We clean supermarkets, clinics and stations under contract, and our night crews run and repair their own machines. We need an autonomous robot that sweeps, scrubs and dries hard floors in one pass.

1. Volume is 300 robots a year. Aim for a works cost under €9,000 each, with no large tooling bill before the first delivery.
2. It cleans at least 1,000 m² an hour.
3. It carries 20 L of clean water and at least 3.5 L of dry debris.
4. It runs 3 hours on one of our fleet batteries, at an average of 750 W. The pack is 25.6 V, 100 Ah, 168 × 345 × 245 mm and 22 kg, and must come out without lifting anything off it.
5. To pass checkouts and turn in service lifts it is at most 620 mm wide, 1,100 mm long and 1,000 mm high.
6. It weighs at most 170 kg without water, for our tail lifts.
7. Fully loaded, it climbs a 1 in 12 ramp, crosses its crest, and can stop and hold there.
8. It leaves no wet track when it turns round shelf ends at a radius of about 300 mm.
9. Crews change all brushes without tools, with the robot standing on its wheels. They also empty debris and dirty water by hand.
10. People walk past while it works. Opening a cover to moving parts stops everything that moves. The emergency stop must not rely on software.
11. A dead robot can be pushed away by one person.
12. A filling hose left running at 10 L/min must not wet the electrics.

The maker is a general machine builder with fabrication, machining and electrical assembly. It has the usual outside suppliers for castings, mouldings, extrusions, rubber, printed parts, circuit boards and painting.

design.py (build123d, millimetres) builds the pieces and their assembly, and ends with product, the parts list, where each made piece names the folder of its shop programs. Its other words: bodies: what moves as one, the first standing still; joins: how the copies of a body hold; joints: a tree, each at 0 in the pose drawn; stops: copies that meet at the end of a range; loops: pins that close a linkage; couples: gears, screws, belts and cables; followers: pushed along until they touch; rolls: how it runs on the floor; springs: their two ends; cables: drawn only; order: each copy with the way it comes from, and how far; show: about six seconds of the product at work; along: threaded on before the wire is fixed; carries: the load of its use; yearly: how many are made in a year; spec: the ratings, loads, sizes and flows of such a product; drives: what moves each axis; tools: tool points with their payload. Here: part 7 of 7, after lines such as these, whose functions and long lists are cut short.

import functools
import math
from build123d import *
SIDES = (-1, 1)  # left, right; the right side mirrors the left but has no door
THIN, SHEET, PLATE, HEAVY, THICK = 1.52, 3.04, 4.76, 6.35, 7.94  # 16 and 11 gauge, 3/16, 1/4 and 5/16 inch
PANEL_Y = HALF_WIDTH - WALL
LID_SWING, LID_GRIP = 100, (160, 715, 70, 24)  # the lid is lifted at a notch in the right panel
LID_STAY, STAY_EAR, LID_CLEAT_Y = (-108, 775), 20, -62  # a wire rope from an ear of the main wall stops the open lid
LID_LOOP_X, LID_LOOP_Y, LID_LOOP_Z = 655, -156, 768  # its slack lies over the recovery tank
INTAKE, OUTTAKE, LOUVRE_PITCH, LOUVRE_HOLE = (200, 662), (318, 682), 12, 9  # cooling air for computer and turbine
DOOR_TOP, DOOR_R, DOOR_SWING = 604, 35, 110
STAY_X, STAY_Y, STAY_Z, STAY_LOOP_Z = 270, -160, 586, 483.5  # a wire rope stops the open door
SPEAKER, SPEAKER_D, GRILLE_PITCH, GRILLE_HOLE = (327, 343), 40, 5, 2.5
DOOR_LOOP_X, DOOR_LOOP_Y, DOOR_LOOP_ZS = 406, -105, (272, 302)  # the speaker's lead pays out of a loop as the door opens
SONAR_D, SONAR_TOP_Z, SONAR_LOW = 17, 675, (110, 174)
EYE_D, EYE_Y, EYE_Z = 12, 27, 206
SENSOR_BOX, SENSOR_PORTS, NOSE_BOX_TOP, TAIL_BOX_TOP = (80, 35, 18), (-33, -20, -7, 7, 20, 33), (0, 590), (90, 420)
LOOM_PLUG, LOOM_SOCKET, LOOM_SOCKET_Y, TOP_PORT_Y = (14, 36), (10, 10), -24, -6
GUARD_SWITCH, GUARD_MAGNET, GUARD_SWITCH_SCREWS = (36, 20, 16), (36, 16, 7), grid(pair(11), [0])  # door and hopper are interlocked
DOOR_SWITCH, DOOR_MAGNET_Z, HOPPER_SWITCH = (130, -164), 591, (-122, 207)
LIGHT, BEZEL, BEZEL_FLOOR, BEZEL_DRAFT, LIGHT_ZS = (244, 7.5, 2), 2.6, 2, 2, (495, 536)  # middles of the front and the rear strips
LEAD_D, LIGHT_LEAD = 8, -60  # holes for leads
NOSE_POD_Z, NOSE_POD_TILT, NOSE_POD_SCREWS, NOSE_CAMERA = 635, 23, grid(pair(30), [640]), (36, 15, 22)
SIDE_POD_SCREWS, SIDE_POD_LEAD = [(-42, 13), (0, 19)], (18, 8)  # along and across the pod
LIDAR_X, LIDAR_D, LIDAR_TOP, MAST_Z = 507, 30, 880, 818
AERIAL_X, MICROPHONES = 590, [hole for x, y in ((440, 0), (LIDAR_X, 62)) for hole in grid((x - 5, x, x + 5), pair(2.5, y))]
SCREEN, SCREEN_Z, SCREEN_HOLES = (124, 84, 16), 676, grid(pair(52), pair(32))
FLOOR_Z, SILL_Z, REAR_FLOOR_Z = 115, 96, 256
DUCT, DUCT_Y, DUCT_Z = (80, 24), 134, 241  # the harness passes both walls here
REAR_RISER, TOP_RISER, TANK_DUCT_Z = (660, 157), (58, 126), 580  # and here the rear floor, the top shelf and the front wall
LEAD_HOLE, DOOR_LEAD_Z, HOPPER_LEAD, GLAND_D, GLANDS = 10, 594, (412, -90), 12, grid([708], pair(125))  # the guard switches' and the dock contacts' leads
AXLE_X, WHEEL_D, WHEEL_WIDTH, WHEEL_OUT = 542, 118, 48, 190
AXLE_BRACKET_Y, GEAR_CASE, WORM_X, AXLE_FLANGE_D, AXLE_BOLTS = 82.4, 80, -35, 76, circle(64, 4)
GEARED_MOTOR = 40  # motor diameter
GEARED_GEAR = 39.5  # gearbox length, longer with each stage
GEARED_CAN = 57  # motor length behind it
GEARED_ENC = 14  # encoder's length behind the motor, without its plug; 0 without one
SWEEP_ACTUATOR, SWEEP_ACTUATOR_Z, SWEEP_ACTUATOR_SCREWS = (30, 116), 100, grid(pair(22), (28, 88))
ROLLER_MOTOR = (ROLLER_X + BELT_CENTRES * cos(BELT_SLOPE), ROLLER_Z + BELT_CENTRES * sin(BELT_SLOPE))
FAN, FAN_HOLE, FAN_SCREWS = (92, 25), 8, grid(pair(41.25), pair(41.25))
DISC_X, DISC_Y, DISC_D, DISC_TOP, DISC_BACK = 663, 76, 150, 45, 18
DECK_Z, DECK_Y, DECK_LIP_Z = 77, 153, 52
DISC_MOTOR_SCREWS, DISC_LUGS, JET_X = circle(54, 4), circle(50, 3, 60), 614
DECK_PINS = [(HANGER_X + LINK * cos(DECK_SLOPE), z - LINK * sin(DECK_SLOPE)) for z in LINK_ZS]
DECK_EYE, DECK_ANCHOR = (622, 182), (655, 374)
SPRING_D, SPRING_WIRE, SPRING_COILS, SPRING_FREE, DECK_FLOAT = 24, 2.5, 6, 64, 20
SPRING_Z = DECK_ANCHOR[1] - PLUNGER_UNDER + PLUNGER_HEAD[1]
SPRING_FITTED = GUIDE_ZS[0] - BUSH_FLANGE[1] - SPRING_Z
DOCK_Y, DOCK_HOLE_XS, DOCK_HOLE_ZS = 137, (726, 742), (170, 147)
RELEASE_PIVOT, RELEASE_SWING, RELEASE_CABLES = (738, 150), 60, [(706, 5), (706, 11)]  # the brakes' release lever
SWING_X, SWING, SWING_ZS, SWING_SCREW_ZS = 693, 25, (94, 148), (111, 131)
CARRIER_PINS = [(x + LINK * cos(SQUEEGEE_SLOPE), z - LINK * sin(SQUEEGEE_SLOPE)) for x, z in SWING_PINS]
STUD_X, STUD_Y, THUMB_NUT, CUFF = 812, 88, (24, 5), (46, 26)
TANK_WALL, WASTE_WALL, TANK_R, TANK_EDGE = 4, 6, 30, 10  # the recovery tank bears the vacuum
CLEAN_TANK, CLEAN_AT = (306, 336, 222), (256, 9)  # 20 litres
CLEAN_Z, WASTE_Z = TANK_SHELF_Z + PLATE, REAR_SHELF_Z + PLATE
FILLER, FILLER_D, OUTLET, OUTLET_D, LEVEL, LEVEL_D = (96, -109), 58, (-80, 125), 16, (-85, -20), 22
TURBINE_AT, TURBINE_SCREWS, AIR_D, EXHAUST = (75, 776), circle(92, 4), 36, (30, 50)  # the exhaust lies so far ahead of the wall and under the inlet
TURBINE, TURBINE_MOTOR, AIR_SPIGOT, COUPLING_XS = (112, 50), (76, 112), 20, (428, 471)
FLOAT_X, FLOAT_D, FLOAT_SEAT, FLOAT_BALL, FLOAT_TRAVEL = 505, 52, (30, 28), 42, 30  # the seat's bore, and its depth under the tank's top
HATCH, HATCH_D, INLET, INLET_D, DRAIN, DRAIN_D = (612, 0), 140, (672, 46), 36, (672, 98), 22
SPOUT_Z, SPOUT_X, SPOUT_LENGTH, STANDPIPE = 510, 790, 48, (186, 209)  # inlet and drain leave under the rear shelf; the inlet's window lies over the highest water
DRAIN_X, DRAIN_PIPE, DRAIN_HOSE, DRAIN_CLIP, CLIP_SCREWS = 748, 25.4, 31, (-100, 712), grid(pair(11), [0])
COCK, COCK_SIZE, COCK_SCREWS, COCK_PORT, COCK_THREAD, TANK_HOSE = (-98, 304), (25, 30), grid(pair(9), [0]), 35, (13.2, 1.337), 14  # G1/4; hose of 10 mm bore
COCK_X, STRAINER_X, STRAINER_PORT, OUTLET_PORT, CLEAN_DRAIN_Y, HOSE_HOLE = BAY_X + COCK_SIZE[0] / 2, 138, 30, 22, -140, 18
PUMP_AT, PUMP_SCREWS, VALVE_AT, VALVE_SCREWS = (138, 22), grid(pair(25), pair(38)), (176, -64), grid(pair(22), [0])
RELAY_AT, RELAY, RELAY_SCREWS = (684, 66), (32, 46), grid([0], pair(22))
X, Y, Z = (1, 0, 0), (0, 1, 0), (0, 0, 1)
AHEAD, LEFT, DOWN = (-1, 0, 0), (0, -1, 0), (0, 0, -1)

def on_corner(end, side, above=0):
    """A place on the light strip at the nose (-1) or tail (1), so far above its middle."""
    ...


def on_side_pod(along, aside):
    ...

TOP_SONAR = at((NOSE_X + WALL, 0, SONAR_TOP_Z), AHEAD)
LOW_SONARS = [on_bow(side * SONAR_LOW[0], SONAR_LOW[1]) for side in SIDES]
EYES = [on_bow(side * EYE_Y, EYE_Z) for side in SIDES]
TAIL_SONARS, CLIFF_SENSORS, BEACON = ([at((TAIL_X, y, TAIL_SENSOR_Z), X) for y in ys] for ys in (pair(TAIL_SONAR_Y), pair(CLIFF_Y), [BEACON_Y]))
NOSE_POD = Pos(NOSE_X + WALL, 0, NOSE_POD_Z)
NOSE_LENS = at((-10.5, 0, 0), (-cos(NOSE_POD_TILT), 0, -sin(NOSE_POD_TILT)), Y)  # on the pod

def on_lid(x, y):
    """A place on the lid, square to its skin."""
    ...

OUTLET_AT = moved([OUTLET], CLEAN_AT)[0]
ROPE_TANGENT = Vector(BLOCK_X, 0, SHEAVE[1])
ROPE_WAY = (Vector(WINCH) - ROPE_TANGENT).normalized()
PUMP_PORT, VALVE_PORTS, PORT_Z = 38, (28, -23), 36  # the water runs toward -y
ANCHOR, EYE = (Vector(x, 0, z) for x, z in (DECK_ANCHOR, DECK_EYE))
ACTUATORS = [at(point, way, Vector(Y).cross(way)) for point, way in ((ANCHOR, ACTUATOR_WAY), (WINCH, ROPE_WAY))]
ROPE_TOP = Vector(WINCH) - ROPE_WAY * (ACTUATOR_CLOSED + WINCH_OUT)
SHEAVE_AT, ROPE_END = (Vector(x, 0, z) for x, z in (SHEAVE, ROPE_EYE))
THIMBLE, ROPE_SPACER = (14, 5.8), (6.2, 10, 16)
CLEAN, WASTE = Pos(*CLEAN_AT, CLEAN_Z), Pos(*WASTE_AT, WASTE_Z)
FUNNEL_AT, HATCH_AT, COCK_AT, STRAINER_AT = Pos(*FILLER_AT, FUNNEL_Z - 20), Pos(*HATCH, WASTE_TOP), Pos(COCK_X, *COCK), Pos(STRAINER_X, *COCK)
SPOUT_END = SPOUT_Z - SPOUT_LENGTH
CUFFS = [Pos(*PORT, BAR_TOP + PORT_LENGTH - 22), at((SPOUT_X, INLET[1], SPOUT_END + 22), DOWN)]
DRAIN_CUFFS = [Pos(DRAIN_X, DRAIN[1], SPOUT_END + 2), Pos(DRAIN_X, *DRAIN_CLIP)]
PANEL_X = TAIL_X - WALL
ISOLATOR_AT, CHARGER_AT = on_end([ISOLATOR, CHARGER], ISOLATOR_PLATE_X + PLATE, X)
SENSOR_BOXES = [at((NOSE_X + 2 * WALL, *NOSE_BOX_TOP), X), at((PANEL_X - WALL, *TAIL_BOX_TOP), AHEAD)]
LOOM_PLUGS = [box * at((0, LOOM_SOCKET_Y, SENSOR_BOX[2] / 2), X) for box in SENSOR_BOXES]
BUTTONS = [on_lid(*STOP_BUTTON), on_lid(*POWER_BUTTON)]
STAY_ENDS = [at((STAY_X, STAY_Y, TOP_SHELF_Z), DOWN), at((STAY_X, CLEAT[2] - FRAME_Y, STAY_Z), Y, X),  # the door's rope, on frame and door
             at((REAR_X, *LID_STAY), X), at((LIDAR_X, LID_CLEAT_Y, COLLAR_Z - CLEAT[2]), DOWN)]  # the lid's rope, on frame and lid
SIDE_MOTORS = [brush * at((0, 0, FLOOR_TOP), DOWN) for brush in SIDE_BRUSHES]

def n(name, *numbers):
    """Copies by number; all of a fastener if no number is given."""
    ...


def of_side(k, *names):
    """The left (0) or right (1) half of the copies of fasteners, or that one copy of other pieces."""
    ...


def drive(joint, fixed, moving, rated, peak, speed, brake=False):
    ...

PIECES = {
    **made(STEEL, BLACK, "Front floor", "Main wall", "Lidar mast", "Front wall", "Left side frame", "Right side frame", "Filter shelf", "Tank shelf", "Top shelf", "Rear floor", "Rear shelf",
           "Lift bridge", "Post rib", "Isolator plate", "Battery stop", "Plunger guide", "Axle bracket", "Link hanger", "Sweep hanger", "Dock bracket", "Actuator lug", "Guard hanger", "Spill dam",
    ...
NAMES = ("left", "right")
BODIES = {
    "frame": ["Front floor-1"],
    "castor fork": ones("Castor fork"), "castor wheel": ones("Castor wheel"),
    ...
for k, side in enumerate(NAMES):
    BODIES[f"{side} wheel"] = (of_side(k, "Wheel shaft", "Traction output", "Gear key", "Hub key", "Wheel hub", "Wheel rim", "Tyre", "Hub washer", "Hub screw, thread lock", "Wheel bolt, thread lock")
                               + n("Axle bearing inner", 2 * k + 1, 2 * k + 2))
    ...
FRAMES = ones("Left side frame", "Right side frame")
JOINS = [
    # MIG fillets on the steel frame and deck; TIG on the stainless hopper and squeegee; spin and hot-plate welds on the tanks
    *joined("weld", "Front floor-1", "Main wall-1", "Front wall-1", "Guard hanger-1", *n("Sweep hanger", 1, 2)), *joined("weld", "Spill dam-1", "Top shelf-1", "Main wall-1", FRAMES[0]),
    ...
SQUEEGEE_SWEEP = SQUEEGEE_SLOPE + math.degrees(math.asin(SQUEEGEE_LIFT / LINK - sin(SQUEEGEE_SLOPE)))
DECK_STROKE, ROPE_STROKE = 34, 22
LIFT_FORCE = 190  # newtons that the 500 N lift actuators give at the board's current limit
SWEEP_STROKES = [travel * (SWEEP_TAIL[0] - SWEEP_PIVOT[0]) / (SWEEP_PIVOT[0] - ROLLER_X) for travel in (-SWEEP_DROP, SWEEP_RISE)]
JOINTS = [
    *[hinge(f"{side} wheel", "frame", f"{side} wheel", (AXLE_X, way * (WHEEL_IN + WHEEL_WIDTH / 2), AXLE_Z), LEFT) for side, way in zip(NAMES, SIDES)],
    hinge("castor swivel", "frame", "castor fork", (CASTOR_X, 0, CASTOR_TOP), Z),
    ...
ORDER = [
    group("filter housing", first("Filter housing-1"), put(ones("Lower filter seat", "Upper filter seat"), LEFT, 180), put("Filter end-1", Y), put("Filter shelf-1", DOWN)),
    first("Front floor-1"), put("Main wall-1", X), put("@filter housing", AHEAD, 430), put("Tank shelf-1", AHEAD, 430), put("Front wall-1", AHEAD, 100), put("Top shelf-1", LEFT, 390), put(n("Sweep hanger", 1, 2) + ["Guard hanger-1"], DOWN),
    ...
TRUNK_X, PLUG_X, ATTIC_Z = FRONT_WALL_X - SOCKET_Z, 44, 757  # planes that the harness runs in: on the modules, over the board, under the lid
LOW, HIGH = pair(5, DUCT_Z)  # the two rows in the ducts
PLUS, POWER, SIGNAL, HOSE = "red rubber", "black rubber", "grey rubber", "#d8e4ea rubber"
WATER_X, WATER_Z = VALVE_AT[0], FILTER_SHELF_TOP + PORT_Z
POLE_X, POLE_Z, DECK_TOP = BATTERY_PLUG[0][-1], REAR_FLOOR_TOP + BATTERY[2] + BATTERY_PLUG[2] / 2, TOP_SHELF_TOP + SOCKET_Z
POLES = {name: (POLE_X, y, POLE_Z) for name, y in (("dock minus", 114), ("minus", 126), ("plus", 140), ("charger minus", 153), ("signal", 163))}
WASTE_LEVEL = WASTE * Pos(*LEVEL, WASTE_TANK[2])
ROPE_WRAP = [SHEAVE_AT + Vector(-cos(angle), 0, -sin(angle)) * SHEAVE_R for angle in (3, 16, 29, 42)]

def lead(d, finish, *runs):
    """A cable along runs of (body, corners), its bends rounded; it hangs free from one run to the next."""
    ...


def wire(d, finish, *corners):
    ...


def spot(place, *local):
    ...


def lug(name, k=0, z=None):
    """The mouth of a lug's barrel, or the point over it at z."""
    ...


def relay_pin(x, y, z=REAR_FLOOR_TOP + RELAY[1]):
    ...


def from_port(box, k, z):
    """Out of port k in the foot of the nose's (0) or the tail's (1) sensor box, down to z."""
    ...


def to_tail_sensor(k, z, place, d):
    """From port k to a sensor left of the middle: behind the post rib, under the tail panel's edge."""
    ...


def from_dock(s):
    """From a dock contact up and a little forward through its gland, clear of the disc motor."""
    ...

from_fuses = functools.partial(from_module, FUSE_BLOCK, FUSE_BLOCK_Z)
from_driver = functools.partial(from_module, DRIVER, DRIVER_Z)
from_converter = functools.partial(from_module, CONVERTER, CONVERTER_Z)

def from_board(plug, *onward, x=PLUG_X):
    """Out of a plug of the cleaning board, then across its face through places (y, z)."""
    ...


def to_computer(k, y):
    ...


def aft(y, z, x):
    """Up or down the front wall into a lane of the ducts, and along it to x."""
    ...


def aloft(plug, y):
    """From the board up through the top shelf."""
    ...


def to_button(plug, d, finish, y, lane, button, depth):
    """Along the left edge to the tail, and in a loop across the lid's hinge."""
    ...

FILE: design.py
def paired_leads(s):
    """The leads that each side has; s is -1 on the left."""
    name, sonar, eye = NAMES[s > 0], LOW_SONARS[s > 0], EYES[s > 0]
    front_light, rear_light = (on_corner(end, s, LIGHT_LEAD) for end in (-1, 1))
    brush = spot(SIDE_MOTORS[s > 0], 0, -GEARED_MOTOR * 0.2, -GEARED_GEAR - GEARED_CAN - GEARED_ENC - 2)
    can_x, can_y = AXLE_X + WORM_X, s * (AXLE_BRACKET_Y - GEAR_CASE / 2)
    (pod_x, pod_z), ports = on_side_pod(*SIDE_POD_LEAD), (0, 1, 2) if s > 0 else (5, 4, 3)
    feed = [(WATER_X - s * 6, VALVE_AT[1] + VALVE_PORTS[1] + 5, WATER_Z)] + ([(WATER_X + 6, -118, WATER_Z), (WATER_X + 6, -154, LOW)] if s < 0 else [(WATER_X - 6, -120, WATER_Z), (216, -120, 310), (226, 154, 310)])
    release_x, release_y, bend_x = RELEASE_CABLES[s > 0][0], DOCK_Y + HEAVY + RELEASE_CABLES[s < 0][1], 540 - 4 * s
    return [wire(8, POWER, *from_driver(0, s * 119), *aft(s * 119, HIGH, 582), (582, can_y, 176), (can_x + 33, can_y, 176)),
            wire(5, SIGNAL, *from_driver(1, s * 110), *aft(s * 110, HIGH, 556), (556, can_y, 216), (can_x + 21, can_y, 216)),
            lead(7, POWER, ("frame", [*from_fuses(3, s * 129), *aft(s * 129, HIGH, 490), (520, s * 126, 234)]), ("deck", [(606, s * 112, 204), (620, s * 106, 200)])),
            wire(4, POWER, *from_board(f"{name} brush", (brush[1], 380), x=brush[0]), brush),
            wire(3, POWER, *from_port(0, ports[0], 520), spot(front_light, 0, 0, -30), spot(front_light, 0, 0, BEZEL_FLOOR)),
            wire(3, POWER, *from_board(f"{name} lights", (s * 168, 378)), *aft(s * 168, DUCT_Z, 600), (692, s * 158, DUCT_Z), spot(rear_light, 0, 0, -22), spot(rear_light, 0, 0, BEZEL_FLOOR)),
            wire(3, SIGNAL, *from_port(0, ports[1], 400), (26, s * 90, 300), spot(sonar, 0, 0, -36), spot(sonar, 0, 0, -22)),
            wire(3, SIGNAL, *from_port(0, ports[2], 260), spot(eye, 0, 0, -30), spot(eye, 0, 0, -16)),
            wire(3, SIGNAL, (pod_x, s * (PANEL_Y + 8), pod_z), (pod_x, s * 180, pod_z), (pod_x, s * 180, ATTIC_Z), (630, s * 165, ATTIC_Z), (410, s * 165, ATTIC_Z), (310, s * 165, 728), (285, s * 148, 705), *to_computer(4, s * 148)),
            wire(7.5, PLUS if s > 0 else POWER, *from_fuses(0, s * 102), *from_driver(2, s * 102)[::-1]),
            wire(5, POWER, (release_x, release_y, RELEASE_PIVOT[1] + 11), (release_x, release_y, 214), (bend_x, release_y, 214), (bend_x, 70, 230), (bend_x, can_y, 230), (can_x - 31, can_y, 230)),  # Bowden cable
            lead(9, HOSE, ("frame", [*feed, (330, s * 154, LOW), (600, s * 154, LOW), (600, s * DISC_Y, LOW), (600, s * DISC_Y, 200)]),
                 ("deck", [(JET_X, s * DISC_Y, DECK_Z + 22), (JET_X, s * DISC_Y, DECK_Z + 14)]))]

# Rails
#   25.6 V, 100 A: battery, its plug, main fuse, isolator. Its permanent branch (30 A branch fuse, 4 mm2) feeds the converter and the cleaning board's logic.
#   25.6 V switched, 80 A: contactor, fuse block (16 mm2). The board precharges it through 22 ohm before the contactor closes, and reads it to find welded contacts.
#     One contact of the stop button cuts coil and precharge, the other the traction driver's safe torque off: all drives stop, the brakes fall on and the valve shuts.
#     The guard switches of door and hopper lie in series ahead of both contacts, so nothing moves while the door is open or the hopper is out.
#   12 V, 10 A: converter, to the computer and through it to lidar, cameras, screen and cooling fan.   5 V, 1 A: the cleaning board's converter, to its controller and the sensors.
#     The power button starts the 5 V rail; the controller then holds it, enables the 12 V rail, and lets both go at the next long press.
#   Charging, 29 A, 6 mm2: right dock contact, charge relay, 40 A fuse, isolator, main fuse, battery; the left contact returns to the battery's plug.
#     The contacts are dead until the board reads the dock's voltage on them and closes the relay. The charger socket joins between relay and fuse.
# Loads                        driver or input                          cable
#   traction driver, 60 A peak   fuse block, 60 A fuse                    2 x 7.5 mm, 10 mm2 each; CAN and safe torque off from the board, 4 mm
#   traction motors, 30 A peak   traction driver                          8 mm, 3 x 4 mm2
#   their brakes, Hall, encoder  traction driver                          5 mm
#   brake release's switch       traction driver, which it inhibits       3 mm
#   disc motors, 15 A peak       own drivers on CAN, 20 A fuses           7 mm, 2 x 2.5 mm2 and a pair
#   turbine, 12 A                own driver on CAN, 20 A fuse             7 mm, the same
#   roller motor, 9 A peak       own driver on CAN, 10 A fuse             6 mm, 2 x 1.5 mm2 and a pair
#   cleaning board, 9 A          10 A fuse; its logic, 2 A fuse           6 mm, 3 x 1.5 mm2
#   side brushes, 1 A, encoders  board, protected switches, 1.5 A PTCs    4 mm
#   3 actuators, their pots      board, H-bridges, one at a time          5 mm
#     The bridges hold the lift actuators to 0.94 A, 190 N: less the deck's weight, 75 N are left for what is caught over a disc motor, and a stalled lift is lowered again.
#   pump, blower; valve, lights  board, the same, 0.75 A; 0.3 A PTCs      3 mm
#   contactor coil, stop button  board, protected switch, sense inputs    4 mm
#   charge relay, dock voltage   board, protected switch, sense input     3 mm
#   guard switches, 1.5 A peak   board, stop loop and sense input         3 mm
#   nose: 3 sonars, 2 eyes and the front lights; tail: 2 sonars, 2 cliff sensors and the dock receiver. Each has 3 mm leads to its sensor box, and one plugged loom to the board.
#   levels, power button, converter's enable: board, 3 mm.   Lidar (Ethernet), cameras and screen (USB), speaker, aerial, cooling fan: computer.
CABLES = [
    wire(9, PLUS, POLES["plus"], (674, 140, POLE_Z), (674, 140, 400), lug("main in", z=350), lug("main in")),
    wire(9, PLUS, lug("main out"), lug("main out", z=lug("isolator in")[2]), (lug("main out")[0], *lug("isolator in")[1:]), lug("isolator in")),
    wire(9, PLUS, lug("isolator out"), (624, *lug("isolator out")[1:]), (624, -104, 404), lug("contactor in", 1, 374), lug("contactor in", 1)),
    wire(9, PLUS, *from_fuses(5, -144), *aft(-144, HIGH, 580), (672, -152, HIGH), (672, -158, 380), lug("contactor out", z=380), lug("contactor out")),
    wire(9, POWER, *from_fuses(6, -154), *aft(-154, HIGH, 580), (683, -158, HIGH), (683, -145, POLE_Z), (637, -100, POLE_Z), (637, 126, POLE_Z), POLES["minus"]),
    wire(7.5, PLUS, lug("contactor in"), lug("contactor in", z=370), lug("common", z=370), lug("common")),
    wire(5, PLUS, *from_fuses(4, -162), *aft(-162, HIGH, 600), (648, -161, HIGH), (648, -150, 356), (696, -108, 356), lug("branch", z=356), lug("branch")),
    wire(6, PLUS, *from_dock(1), relay_pin(8, -4, 345), relay_pin(8, -4)),
    wire(6, PLUS, relay_pin(-8, -4), relay_pin(-8, -4, 350), (626, RELAY_AT[1] - 4, 350), (626, lug("charge")[1], 350), lug("charge", z=320), lug("charge")),
    wire(6, POWER, *from_dock(-1), (700, -140, 400), (660, -140, 500), (626, -100, 500), (626, 114, POLE_Z), POLES["dock minus"]),
    wire(6, PLUS, spot(CHARGER_AT, -5, 12, -16), spot(CHARGER_AT, -5, 56, -16), (695, -110, 415), lug("charge", 1, 390), lug("charge", 1)),
    wire(6, POWER, spot(CHARGER_AT, 5, 12, -16), spot(CHARGER_AT, 5, 48, -16), (630, -102, 491), (630, 100, 491), (630, 153, POLE_Z), POLES["charger minus"]),
    wire(3, SIGNAL, *from_board("charge", (163, 480), x=38), (TRUNK_X, 163, 400), *aft(163, HIGH, 600), (660, 163, HIGH), (660, 163, 335), relay_pin(0, 7, 335), relay_pin(0, 7)),
    wire(3, POWER, *from_board("guards", (-150, 530)), (TRUNK_X, DOOR_SWITCH[1], DOOR_LEAD_Z), (DOOR_SWITCH[0] - GUARD_SWITCH[0] / 2, DOOR_SWITCH[1], DOOR_LEAD_Z)),
    wire(3, POWER, *from_board("guards", (-124, 440)), *aft(-124, LOW, 395), (*HOPPER_LEAD, 240), (*HOPPER_LEAD, HOPPER_SWITCH[1]), (HOPPER_LEAD[0], HOPPER_SWITCH[0] + GUARD_SWITCH[0] / 2, HOPPER_SWITCH[1])),
    wire(5, SIGNAL, *from_board("nose", (80, 512), x=38), (52, 94, 560), (52, 94, 660), *[spot(LOOM_PLUGS[0], 0, 0, LOOM_PLUG[1] + on) for on in (34, 0)]),
    wire(4, SIGNAL, *from_board("tail", (158, 470), x=36), (TRUNK_X, 158, 380), *aft(158, HIGH, 600), (640, 155, HIGH), (640, 155, 300), (690, 150, 400), (690, 150, 478),  # with slack to draw the tail back
         *[spot(LOOM_PLUGS[1], 0, 0, LOOM_PLUG[1] + on) for on in (22, 0)]),
    to_tail_sensor(0, 275, BEACON[0], EYE_D - 2), to_tail_sensor(1, 271.5, CLIFF_SENSORS[0], EYE_D - 2), to_tail_sensor(3, 268, TAIL_SONARS[0], SONAR_D),
    *[wire(3, SIGNAL, *from_port(1, k, 350), spot(place, 30, 0, -14), spot(place, d / 2, 0, -14)) for k, place, d in ((2, CLIFF_SENSORS[1], EYE_D - 2), (4, TAIL_SONARS[1], SONAR_D))],
    wire(4, SIGNAL, *from_board("drive", (-94, 470), (-94, 260), x=40), *from_driver(3, -92)[::-1]),
    wire(3, SIGNAL, *from_driver(3, 90), (68, 101, DUCT_Z), (500, 101, DUCT_Z), (545, 151, 200), (660, 151, 200), (675, 151, RELEASE_PIVOT[1]), (698, 151, RELEASE_PIVOT[1])),
    wire(5, POWER, *from_fuses(1, -100, 46), *from_converter(0, -100, 46)[::-1]),
    wire(3, SIGNAL, *from_board("converter", (70, 520), x=40), *from_converter(0, 70)[::-1]),
    wire(6, POWER, *from_fuses(2, -88, 50), (40, -88, 380), *from_board("supply", x=40)[::-1]),
    wire(4, SIGNAL, *from_fuses(5, 80), (38, 80, 420), *from_board("bus", x=38)[::-1]),
    wire(4, SIGNAL, *from_fuses(6, 100), (TRUNK_X, 108, DECK_TOP), *to_computer(1, 108)),
    wire(5, POWER, *from_converter(1, 100), (TRUNK_X, 100, DECK_TOP), *to_computer(0, 100)),
    wire(4, SIGNAL, *from_fuses(1, 163), *aft(163, LOW, 600), (634, 160, LOW), (634, 160, 390), (666, 165, 440), (666, 163, POLE_Z), POLES["signal"]),
    wire(7, POWER, *from_fuses(4, 117), (TRUNK_X, 117, 680), (336, TURBINE_AT[0], 680), (336, TURBINE_AT[0], TURBINE_AT[1] - TURBINE_MOTOR[0] / 2)),
    wire(3, POWER, *to_computer(2, 120)[::-1], (135, 140, 640), (135, 168, 640), (INTAKE[0] - FAN[0] / 2, 168, 640)),
    lead(6, POWER, ("frame", [*from_fuses(2, 136), *aft(136, LOW, 456), (456, 112, 90.5), (456, 45, 90.5), (415, 45, 90.5)]),
         ("sweep carriage", [(ROLLER_MOTOR[0] + 26, 45, 90.5), (ROLLER_MOTOR[0] + 15, 45, 90.5)])),
    wire(5, POWER, *from_board("sweep actuator", (137, 410)), *aft(137, HIGH, 446), (446, 112, 91), (446, 60, 91), (446, 60, 160), (446, SWEEP_ACTUATOR[0] / 2, 160)),
    wire(4, POWER, *from_board("coil", (-163, 420)), *aft(-163, LOW, 600), (636, -160, LOW), (636, -155, 305), (655, -118.5, 305)),
    lead(5, POWER, ("frame", [*from_board("deck actuator", (144, 450)), *aft(144, HIGH, 600), (648, 150, HIGH), (652, 150, 310), (656, 128, 324)]),
         ("deck actuator", [spot(ACTUATORS[0], 0, 56, -56), spot(ACTUATORS[0], 0, 46.5, -56)])),
    lead(5, POWER, ("frame", [*from_board("squeegee actuator", (151, 425)), *aft(151, HIGH, 600), (676, 152, HIGH), (680, 150, 360), (690, 70, 365)]),
         ("squeegee actuator", [spot(ACTUATORS[1], 0, 32, -102), spot(ACTUATORS[1], 0, 32, -92)])),
    wire(3, POWER, *from_board("pump", (124, 382)), *aft(124, LOW, 108), (108, 95, LOW), (108, 65, 255), (108, PUMP_AT[1] + 21, 255)),
    wire(3, POWER, *from_board("valve", (-114, 382)), *aft(-114, LOW, 116), (116, VALVE_AT[1], LOW), (116, VALVE_AT[1], 287), (VALVE_AT[0] - 12, VALVE_AT[1], 287)),
    wire(3, POWER, *from_board("fan", (129, 379), x=40), *aft(129, LOW, 330), (330, 95, LOW), (330, 95, 305), (330, 49, 305)),
    wire(3, SIGNAL, *[spot(SENSOR_BOXES[0], up, TOP_PORT_Y, SENSOR_BOX[2] / 2) for up in (4, 26)], (46, 8, 628), spot(TOP_SONAR, 0, 0, -37), spot(TOP_SONAR, 0, 0, -22)),
    wire(3, SIGNAL, *from_board("clean level", (DUCT_Y, TANK_DUCT_Z)), (150, DUCT_Y, TANK_DUCT_Z), spot(CLEAN * Pos(*LEVEL, CLEAN_TANK[2]), 0, 50, 7), spot(CLEAN * Pos(*LEVEL, CLEAN_TANK[2]), 0, 12, 7)),
    wire(3, SIGNAL, *aloft("waste level", 130), (400, -36, 760), (445, -38, 760), spot(WASTE_LEVEL, -24, 0, 7), spot(WASTE_LEVEL, -12, 0, 7)),
    to_button("stop button", 4, POWER, -130, -175, BUTTONS[0], -22), to_button("power button", 3, SIGNAL, -122, -170, BUTTONS[1], -15),
    wire(5, SIGNAL, (LIDAR_X, -24, MAST_Z + 10), (LIDAR_X, -55, MAST_Z + 10), (425, -42, 790), (380, -24, 775), (280, -24, 700), (280, -136, 690), *to_computer(3, -136)),
    wire(4, SIGNAL, (PANEL_X, 0, SCREEN_Z), (713.5, 0, SCREEN_Z), (713.5, 0, 710), (713.5, -86, ATTIC_Z), (560, -86, ATTIC_Z), (425, -46, 770), (380, -30, 760), (288, -30, 700), (288, 130, 700), *to_computer(3, 130)),
    lead(3, SIGNAL, ("frame", [*to_computer(2, -120)[::-1], (274, -120, 690), (274, -18, 706), (380, -18, 782), (425, -52, 780), (560, -92, ATTIC_Z), (696, -92, ATTIC_Z), (709, -78, ATTIC_Z), (709, -60, ATTIC_Z)]),
         ("lid", [(703, 0, 776), (640, 0, 806), (AERIAL_X, 0, 818), spot(on_lid(AERIAL_X, 0))])),
    wire(3, SIGNAL, spot(NOSE_POD * NOSE_LENS, 0, 0, -NOSE_CAMERA[2]), spot(NOSE_POD * NOSE_LENS, 0, 0, -45), (100, -92, DECK_TOP), *to_computer(0, -92)),
    lead(3, POWER, ("frame", [*to_computer(1, -108)[::-1], (TRUNK_X, -108, DECK_TOP), (TRUNK_X, -108, 580), (PLUG_X, -136, 400), *aft(-136, LOW, 402),
                              (DOOR_LOOP_X, -136, DOOR_LOOP_ZS[0]), *[(DOOR_LOOP_X, DOOR_LOOP_Y, z) for z in DOOR_LOOP_ZS], (DOOR_LOOP_X, -150, DOOR_LOOP_ZS[1])]),
         ("door", [(408, -172, 322), (408, -172, SPEAKER[1]), (370, -172, SPEAKER[1]), (SPEAKER[0] + 11, -177, SPEAKER[1])])),
    *paired_leads(-1), *paired_leads(1),
    # water from the tank to its cock, and on to the floor or through strainer, pump and valve; the suction hose; the drain hose, whose plugged end hangs over the highest water; the wire ropes of squeegee, door and lid
    wire(TANK_HOSE, HOSE, (OUTLET_AT[0] - OUTLET_PORT + 5, OUTLET_AT[1], COCK[1]), (COCK_X, OUTLET_AT[1], COCK[1]), spot(COCK_AT, 0, COCK_PORT - 5, 0)),
    wire(TANK_HOSE, HOSE, spot(COCK_AT, 0, 0, 5 - COCK_PORT), (COCK_X, COCK[0], 205), (COCK_X, CLEAN_DRAIN_Y, 145), (COCK_X, CLEAN_DRAIN_Y, SILL_Z)),
    wire(9, HOSE, spot(STRAINER_AT, STRAINER_PORT - 5, 0, 0), (205, *COCK), (205, 60, COCK[1]), (212, 112, COCK[1]), (WATER_X, 112, WATER_Z), (WATER_X, PUMP_AT[1] + PUMP_PORT - 5, WATER_Z)),
    wire(9, HOSE, (WATER_X, PUMP_AT[1] - PUMP_PORT + 5, WATER_Z), (WATER_X, VALVE_AT[1] + VALVE_PORTS[0] - 5, WATER_Z)),
    lead(42, POWER, ("squeegee", [spot(CUFFS[0], 0, 0, CUFF[1] + on) for on in (0, 25)]), ("frame", [spot(CUFFS[1], 0, 0, CUFF[1] + on) for on in (30, 0)])),
    wire(DRAIN_HOSE, POWER, spot(DRAIN_CUFFS[0], 0, 0, -20), (DRAIN_X, DRAIN[1], 330), (DRAIN_X, DRAIN_CLIP[0], 330), spot(DRAIN_CUFFS[1], 0, 0, -20)),
    lead(2, "stainless steel", ("squeegee rod", [ROPE_TOP, ROPE_TOP - ROPE_WAY * 12]), ("frame", [ROPE_TANGENT + ROPE_WAY * up for up in (36, 20)]),
         ("lead block", [ROPE_TANGENT + ROPE_WAY * 6, *ROPE_WRAP, ROPE_WRAP[-1] + (ROPE_END - ROPE_WRAP[-1]) * 0.1]),
         ("squeegee", [ROPE_END + (ROPE_WRAP[-1] - ROPE_END).normalized() * out for out in (20, THIMBLE[0] / 2)])),
    lead(2, "stainless steel", ("frame", [spot(STAY_ENDS[0], 0, 0, 2), (STAY_X - 15, -168, STAY_Z), (STAY_X - 15, -168, STAY_LOOP_Z), (STAY_X, -168, STAY_LOOP_Z)]),
         ("door", [(STAY_X + 15, -172, STAY_LOOP_Z + 15), (STAY_X + 15, -172, STAY_Z - 10), spot(STAY_ENDS[1], 0, 0, 2)])),
    lead(2, "stainless steel", ("frame", [spot(STAY_ENDS[2], 0, 0, 2), (450, *LID_STAY), (475, LID_LOOP_Y, LID_LOOP_Z), (LID_LOOP_X, LID_LOOP_Y, LID_LOOP_Z), (LID_LOOP_X, -130, 778)]),
         ("lid", [(LID_LOOP_X - 15, -102, 795), (560, LID_CLEAT_Y, 826), spot(STAY_ENDS[3], 4, 0, 2)])),
]

product = {
    "name": "Autonomous floor sweeper and scrubber robot",
    "yearly": 300,
    "pieces": PIECES,
    "bodies": BODIES,
    "joins": JOINS,
    "joints": JOINTS,
    "loops": [{"between": ["lower deck link", "deck"], "at": [DECK_PINS[0][0], 0, DECK_PINS[0][1]], "axis": list(Y)},
              {"between": ["deck rod", "deck"], "at": list(EYE), "axis": list(Y)},
              {"between": ["lower squeegee link", "squeegee"], "at": [CARRIER_PINS[0][0], 0, CARRIER_PINS[0][1]], "axis": list(Y)}],
    "couples": [{"follows": "sweep roller", "drive": "roller motor", "between": ["Roller pulley-1", "Motor pulley-1"], "belt": "Roller belt-1"},
                {"follows": "squeegee pivot", "drive": "squeegee lift", "ratio": -SQUEEGEE_SWEEP / ROPE_STROKE, "cable": True}],  # a mean ratio; at work the rope is slack and the squeegee floats
    "stops": [{"joint": "hopper", "at": 0, "between": ["Hopper end-2", FRAMES[1]]}, {"joint": "filter", "at": 0, "between": ["Dust filter-1", "Filter end-1"]},
              {"joint": "float", "at": 0, "between": ["Float ball-1", "Float cage-1"]}, {"joint": "float", "at": FLOAT_TRAVEL, "between": ["Float ball-1", "Float valve-1"]},
              {"joint": "deck float", "at": 0, "between": ["Plunger washer-1", "Bush-20"]}, {"joint": "deck float", "at": DECK_FLOAT, "between": ["Spring plunger-1", "Bush-19"]},
              *[{"joint": "squeegee swing", "at": side * SWING, "between": [cheek, "Swing stop-1"]} for side, cheek in zip(SIDES, n("Swing cheek", 2, 1))]],
    "followers": [{"joint": "deck float", "between": ["Plunger washer-1", "Bush-20"], "toward": -1}, {"joint": "sweep float", "between": ["Cross shaft-4", "Sweep actuator rod-1"], "toward": -1}],
    "springs": [{"copy": "Deck spring-1", "from": ["plunger", [DECK_ANCHOR[0], 0, SPRING_Z]], "to": ["frame", [DECK_ANCHOR[0], 0, SPRING_Z + SPRING_FITTED]]}],
    "drives": [*[drive(f"{side} wheel", *of_side(k, "Traction motor", "Traction output"), 11, 22, 1170, True) for k, side in enumerate(NAMES)],
               *[drive(f"{side} side brush", *of_side(k, "Side brush motor", "Side brush motor shaft"), 1.5, 3, 660) for k, side in enumerate(NAMES)],
               *[drive(f"{side} disc", *of_side(k, "Disc motor", "Disc motor shaft"), 4.5, 9, 1500) for k, side in enumerate(NAMES)],
               drive("roller motor", "Roller motor-1", "Roller motor shaft-1", 0.42, 0.9, 13500), drive("sweep lift", "Sweep actuator-1", "Sweep actuator rod-1", 200, 240, 3, True),
               drive("deck lift", "Lift actuator-1", "Actuator rod-1", LIFT_FORCE, LIFT_FORCE, 10, True),
               drive("squeegee lift", "Lift actuator-2", "Actuator rod-2", LIFT_FORCE, LIFT_FORCE, 10, True)],  # their brake is a self-locking screw
    "rolls": {"along": list(AHEAD), "wheels": [["left wheel", "Tyre-1"], ["right wheel", "Tyre-2"]]},
    "tools": [{"on": "Clean water tank-1", "at": [*CLEAN_AT, CLEAN_Z + TANK_WALL], "payload_kg": 20}],  # the payload is the water
    "carries": [{"on": ["Clean water tank-1"], "newtons": 200}, {"on": ["Recovery tank-1"], "newtons": 180}, {"on": ["Hopper body-1"], "newtons": 70}],
    "cables": CABLES,
    "order": ORDER,
    "show": [{"move": {"castor swivel": 90, "deck lift": DECK_STROKE, "squeegee lift": ROPE_STROKE, "sweep lift": SWEEP_STROKES[1]}, "seconds": 0.8},
             {"move": {"deck lift": 0, "squeegee lift": 0, "sweep lift": 0}, "seconds": 0.8},
             {"move": {"roll": 500, "castor wheel": -1060, "left side brush": 1440, "right side brush": 1440, "roller motor": 10800, "left disc": 2160, "right disc": 2160,
                       "left trail wheel": 1500, "right trail wheel": 1500, "squeegee swing": 12, "lead block": 15}, "seconds": 3, "steady": True},
             {"move": {"squeegee swing": 0, "lead block": 0, "latch": 90}, "seconds": 0.5}, {"move": {"door": DOOR_SWING, "lid": LID_SWING}, "seconds": 0.9}, {"move": {"hopper": 200, "filter": 150, "cock": -90}, "seconds": 0.7}],
    "spec": {"size": [None, 550, 880], "grams": 150000, "volts": 25.6, "watts": 750, "run_hours": 3, "use": "wet",
             "flows": [{"of": "air", "bar": 0.1, "in": [SPOUT_X, INLET[1], SPOUT_END + 3], "out": [COUPLING_XS[1] - 10, *TURBINE_AT], "open": {"float": 0}, "shut": {"float": FLOAT_TRAVEL}, "bore": 10}]},  # suction, through the float cage's slots
}
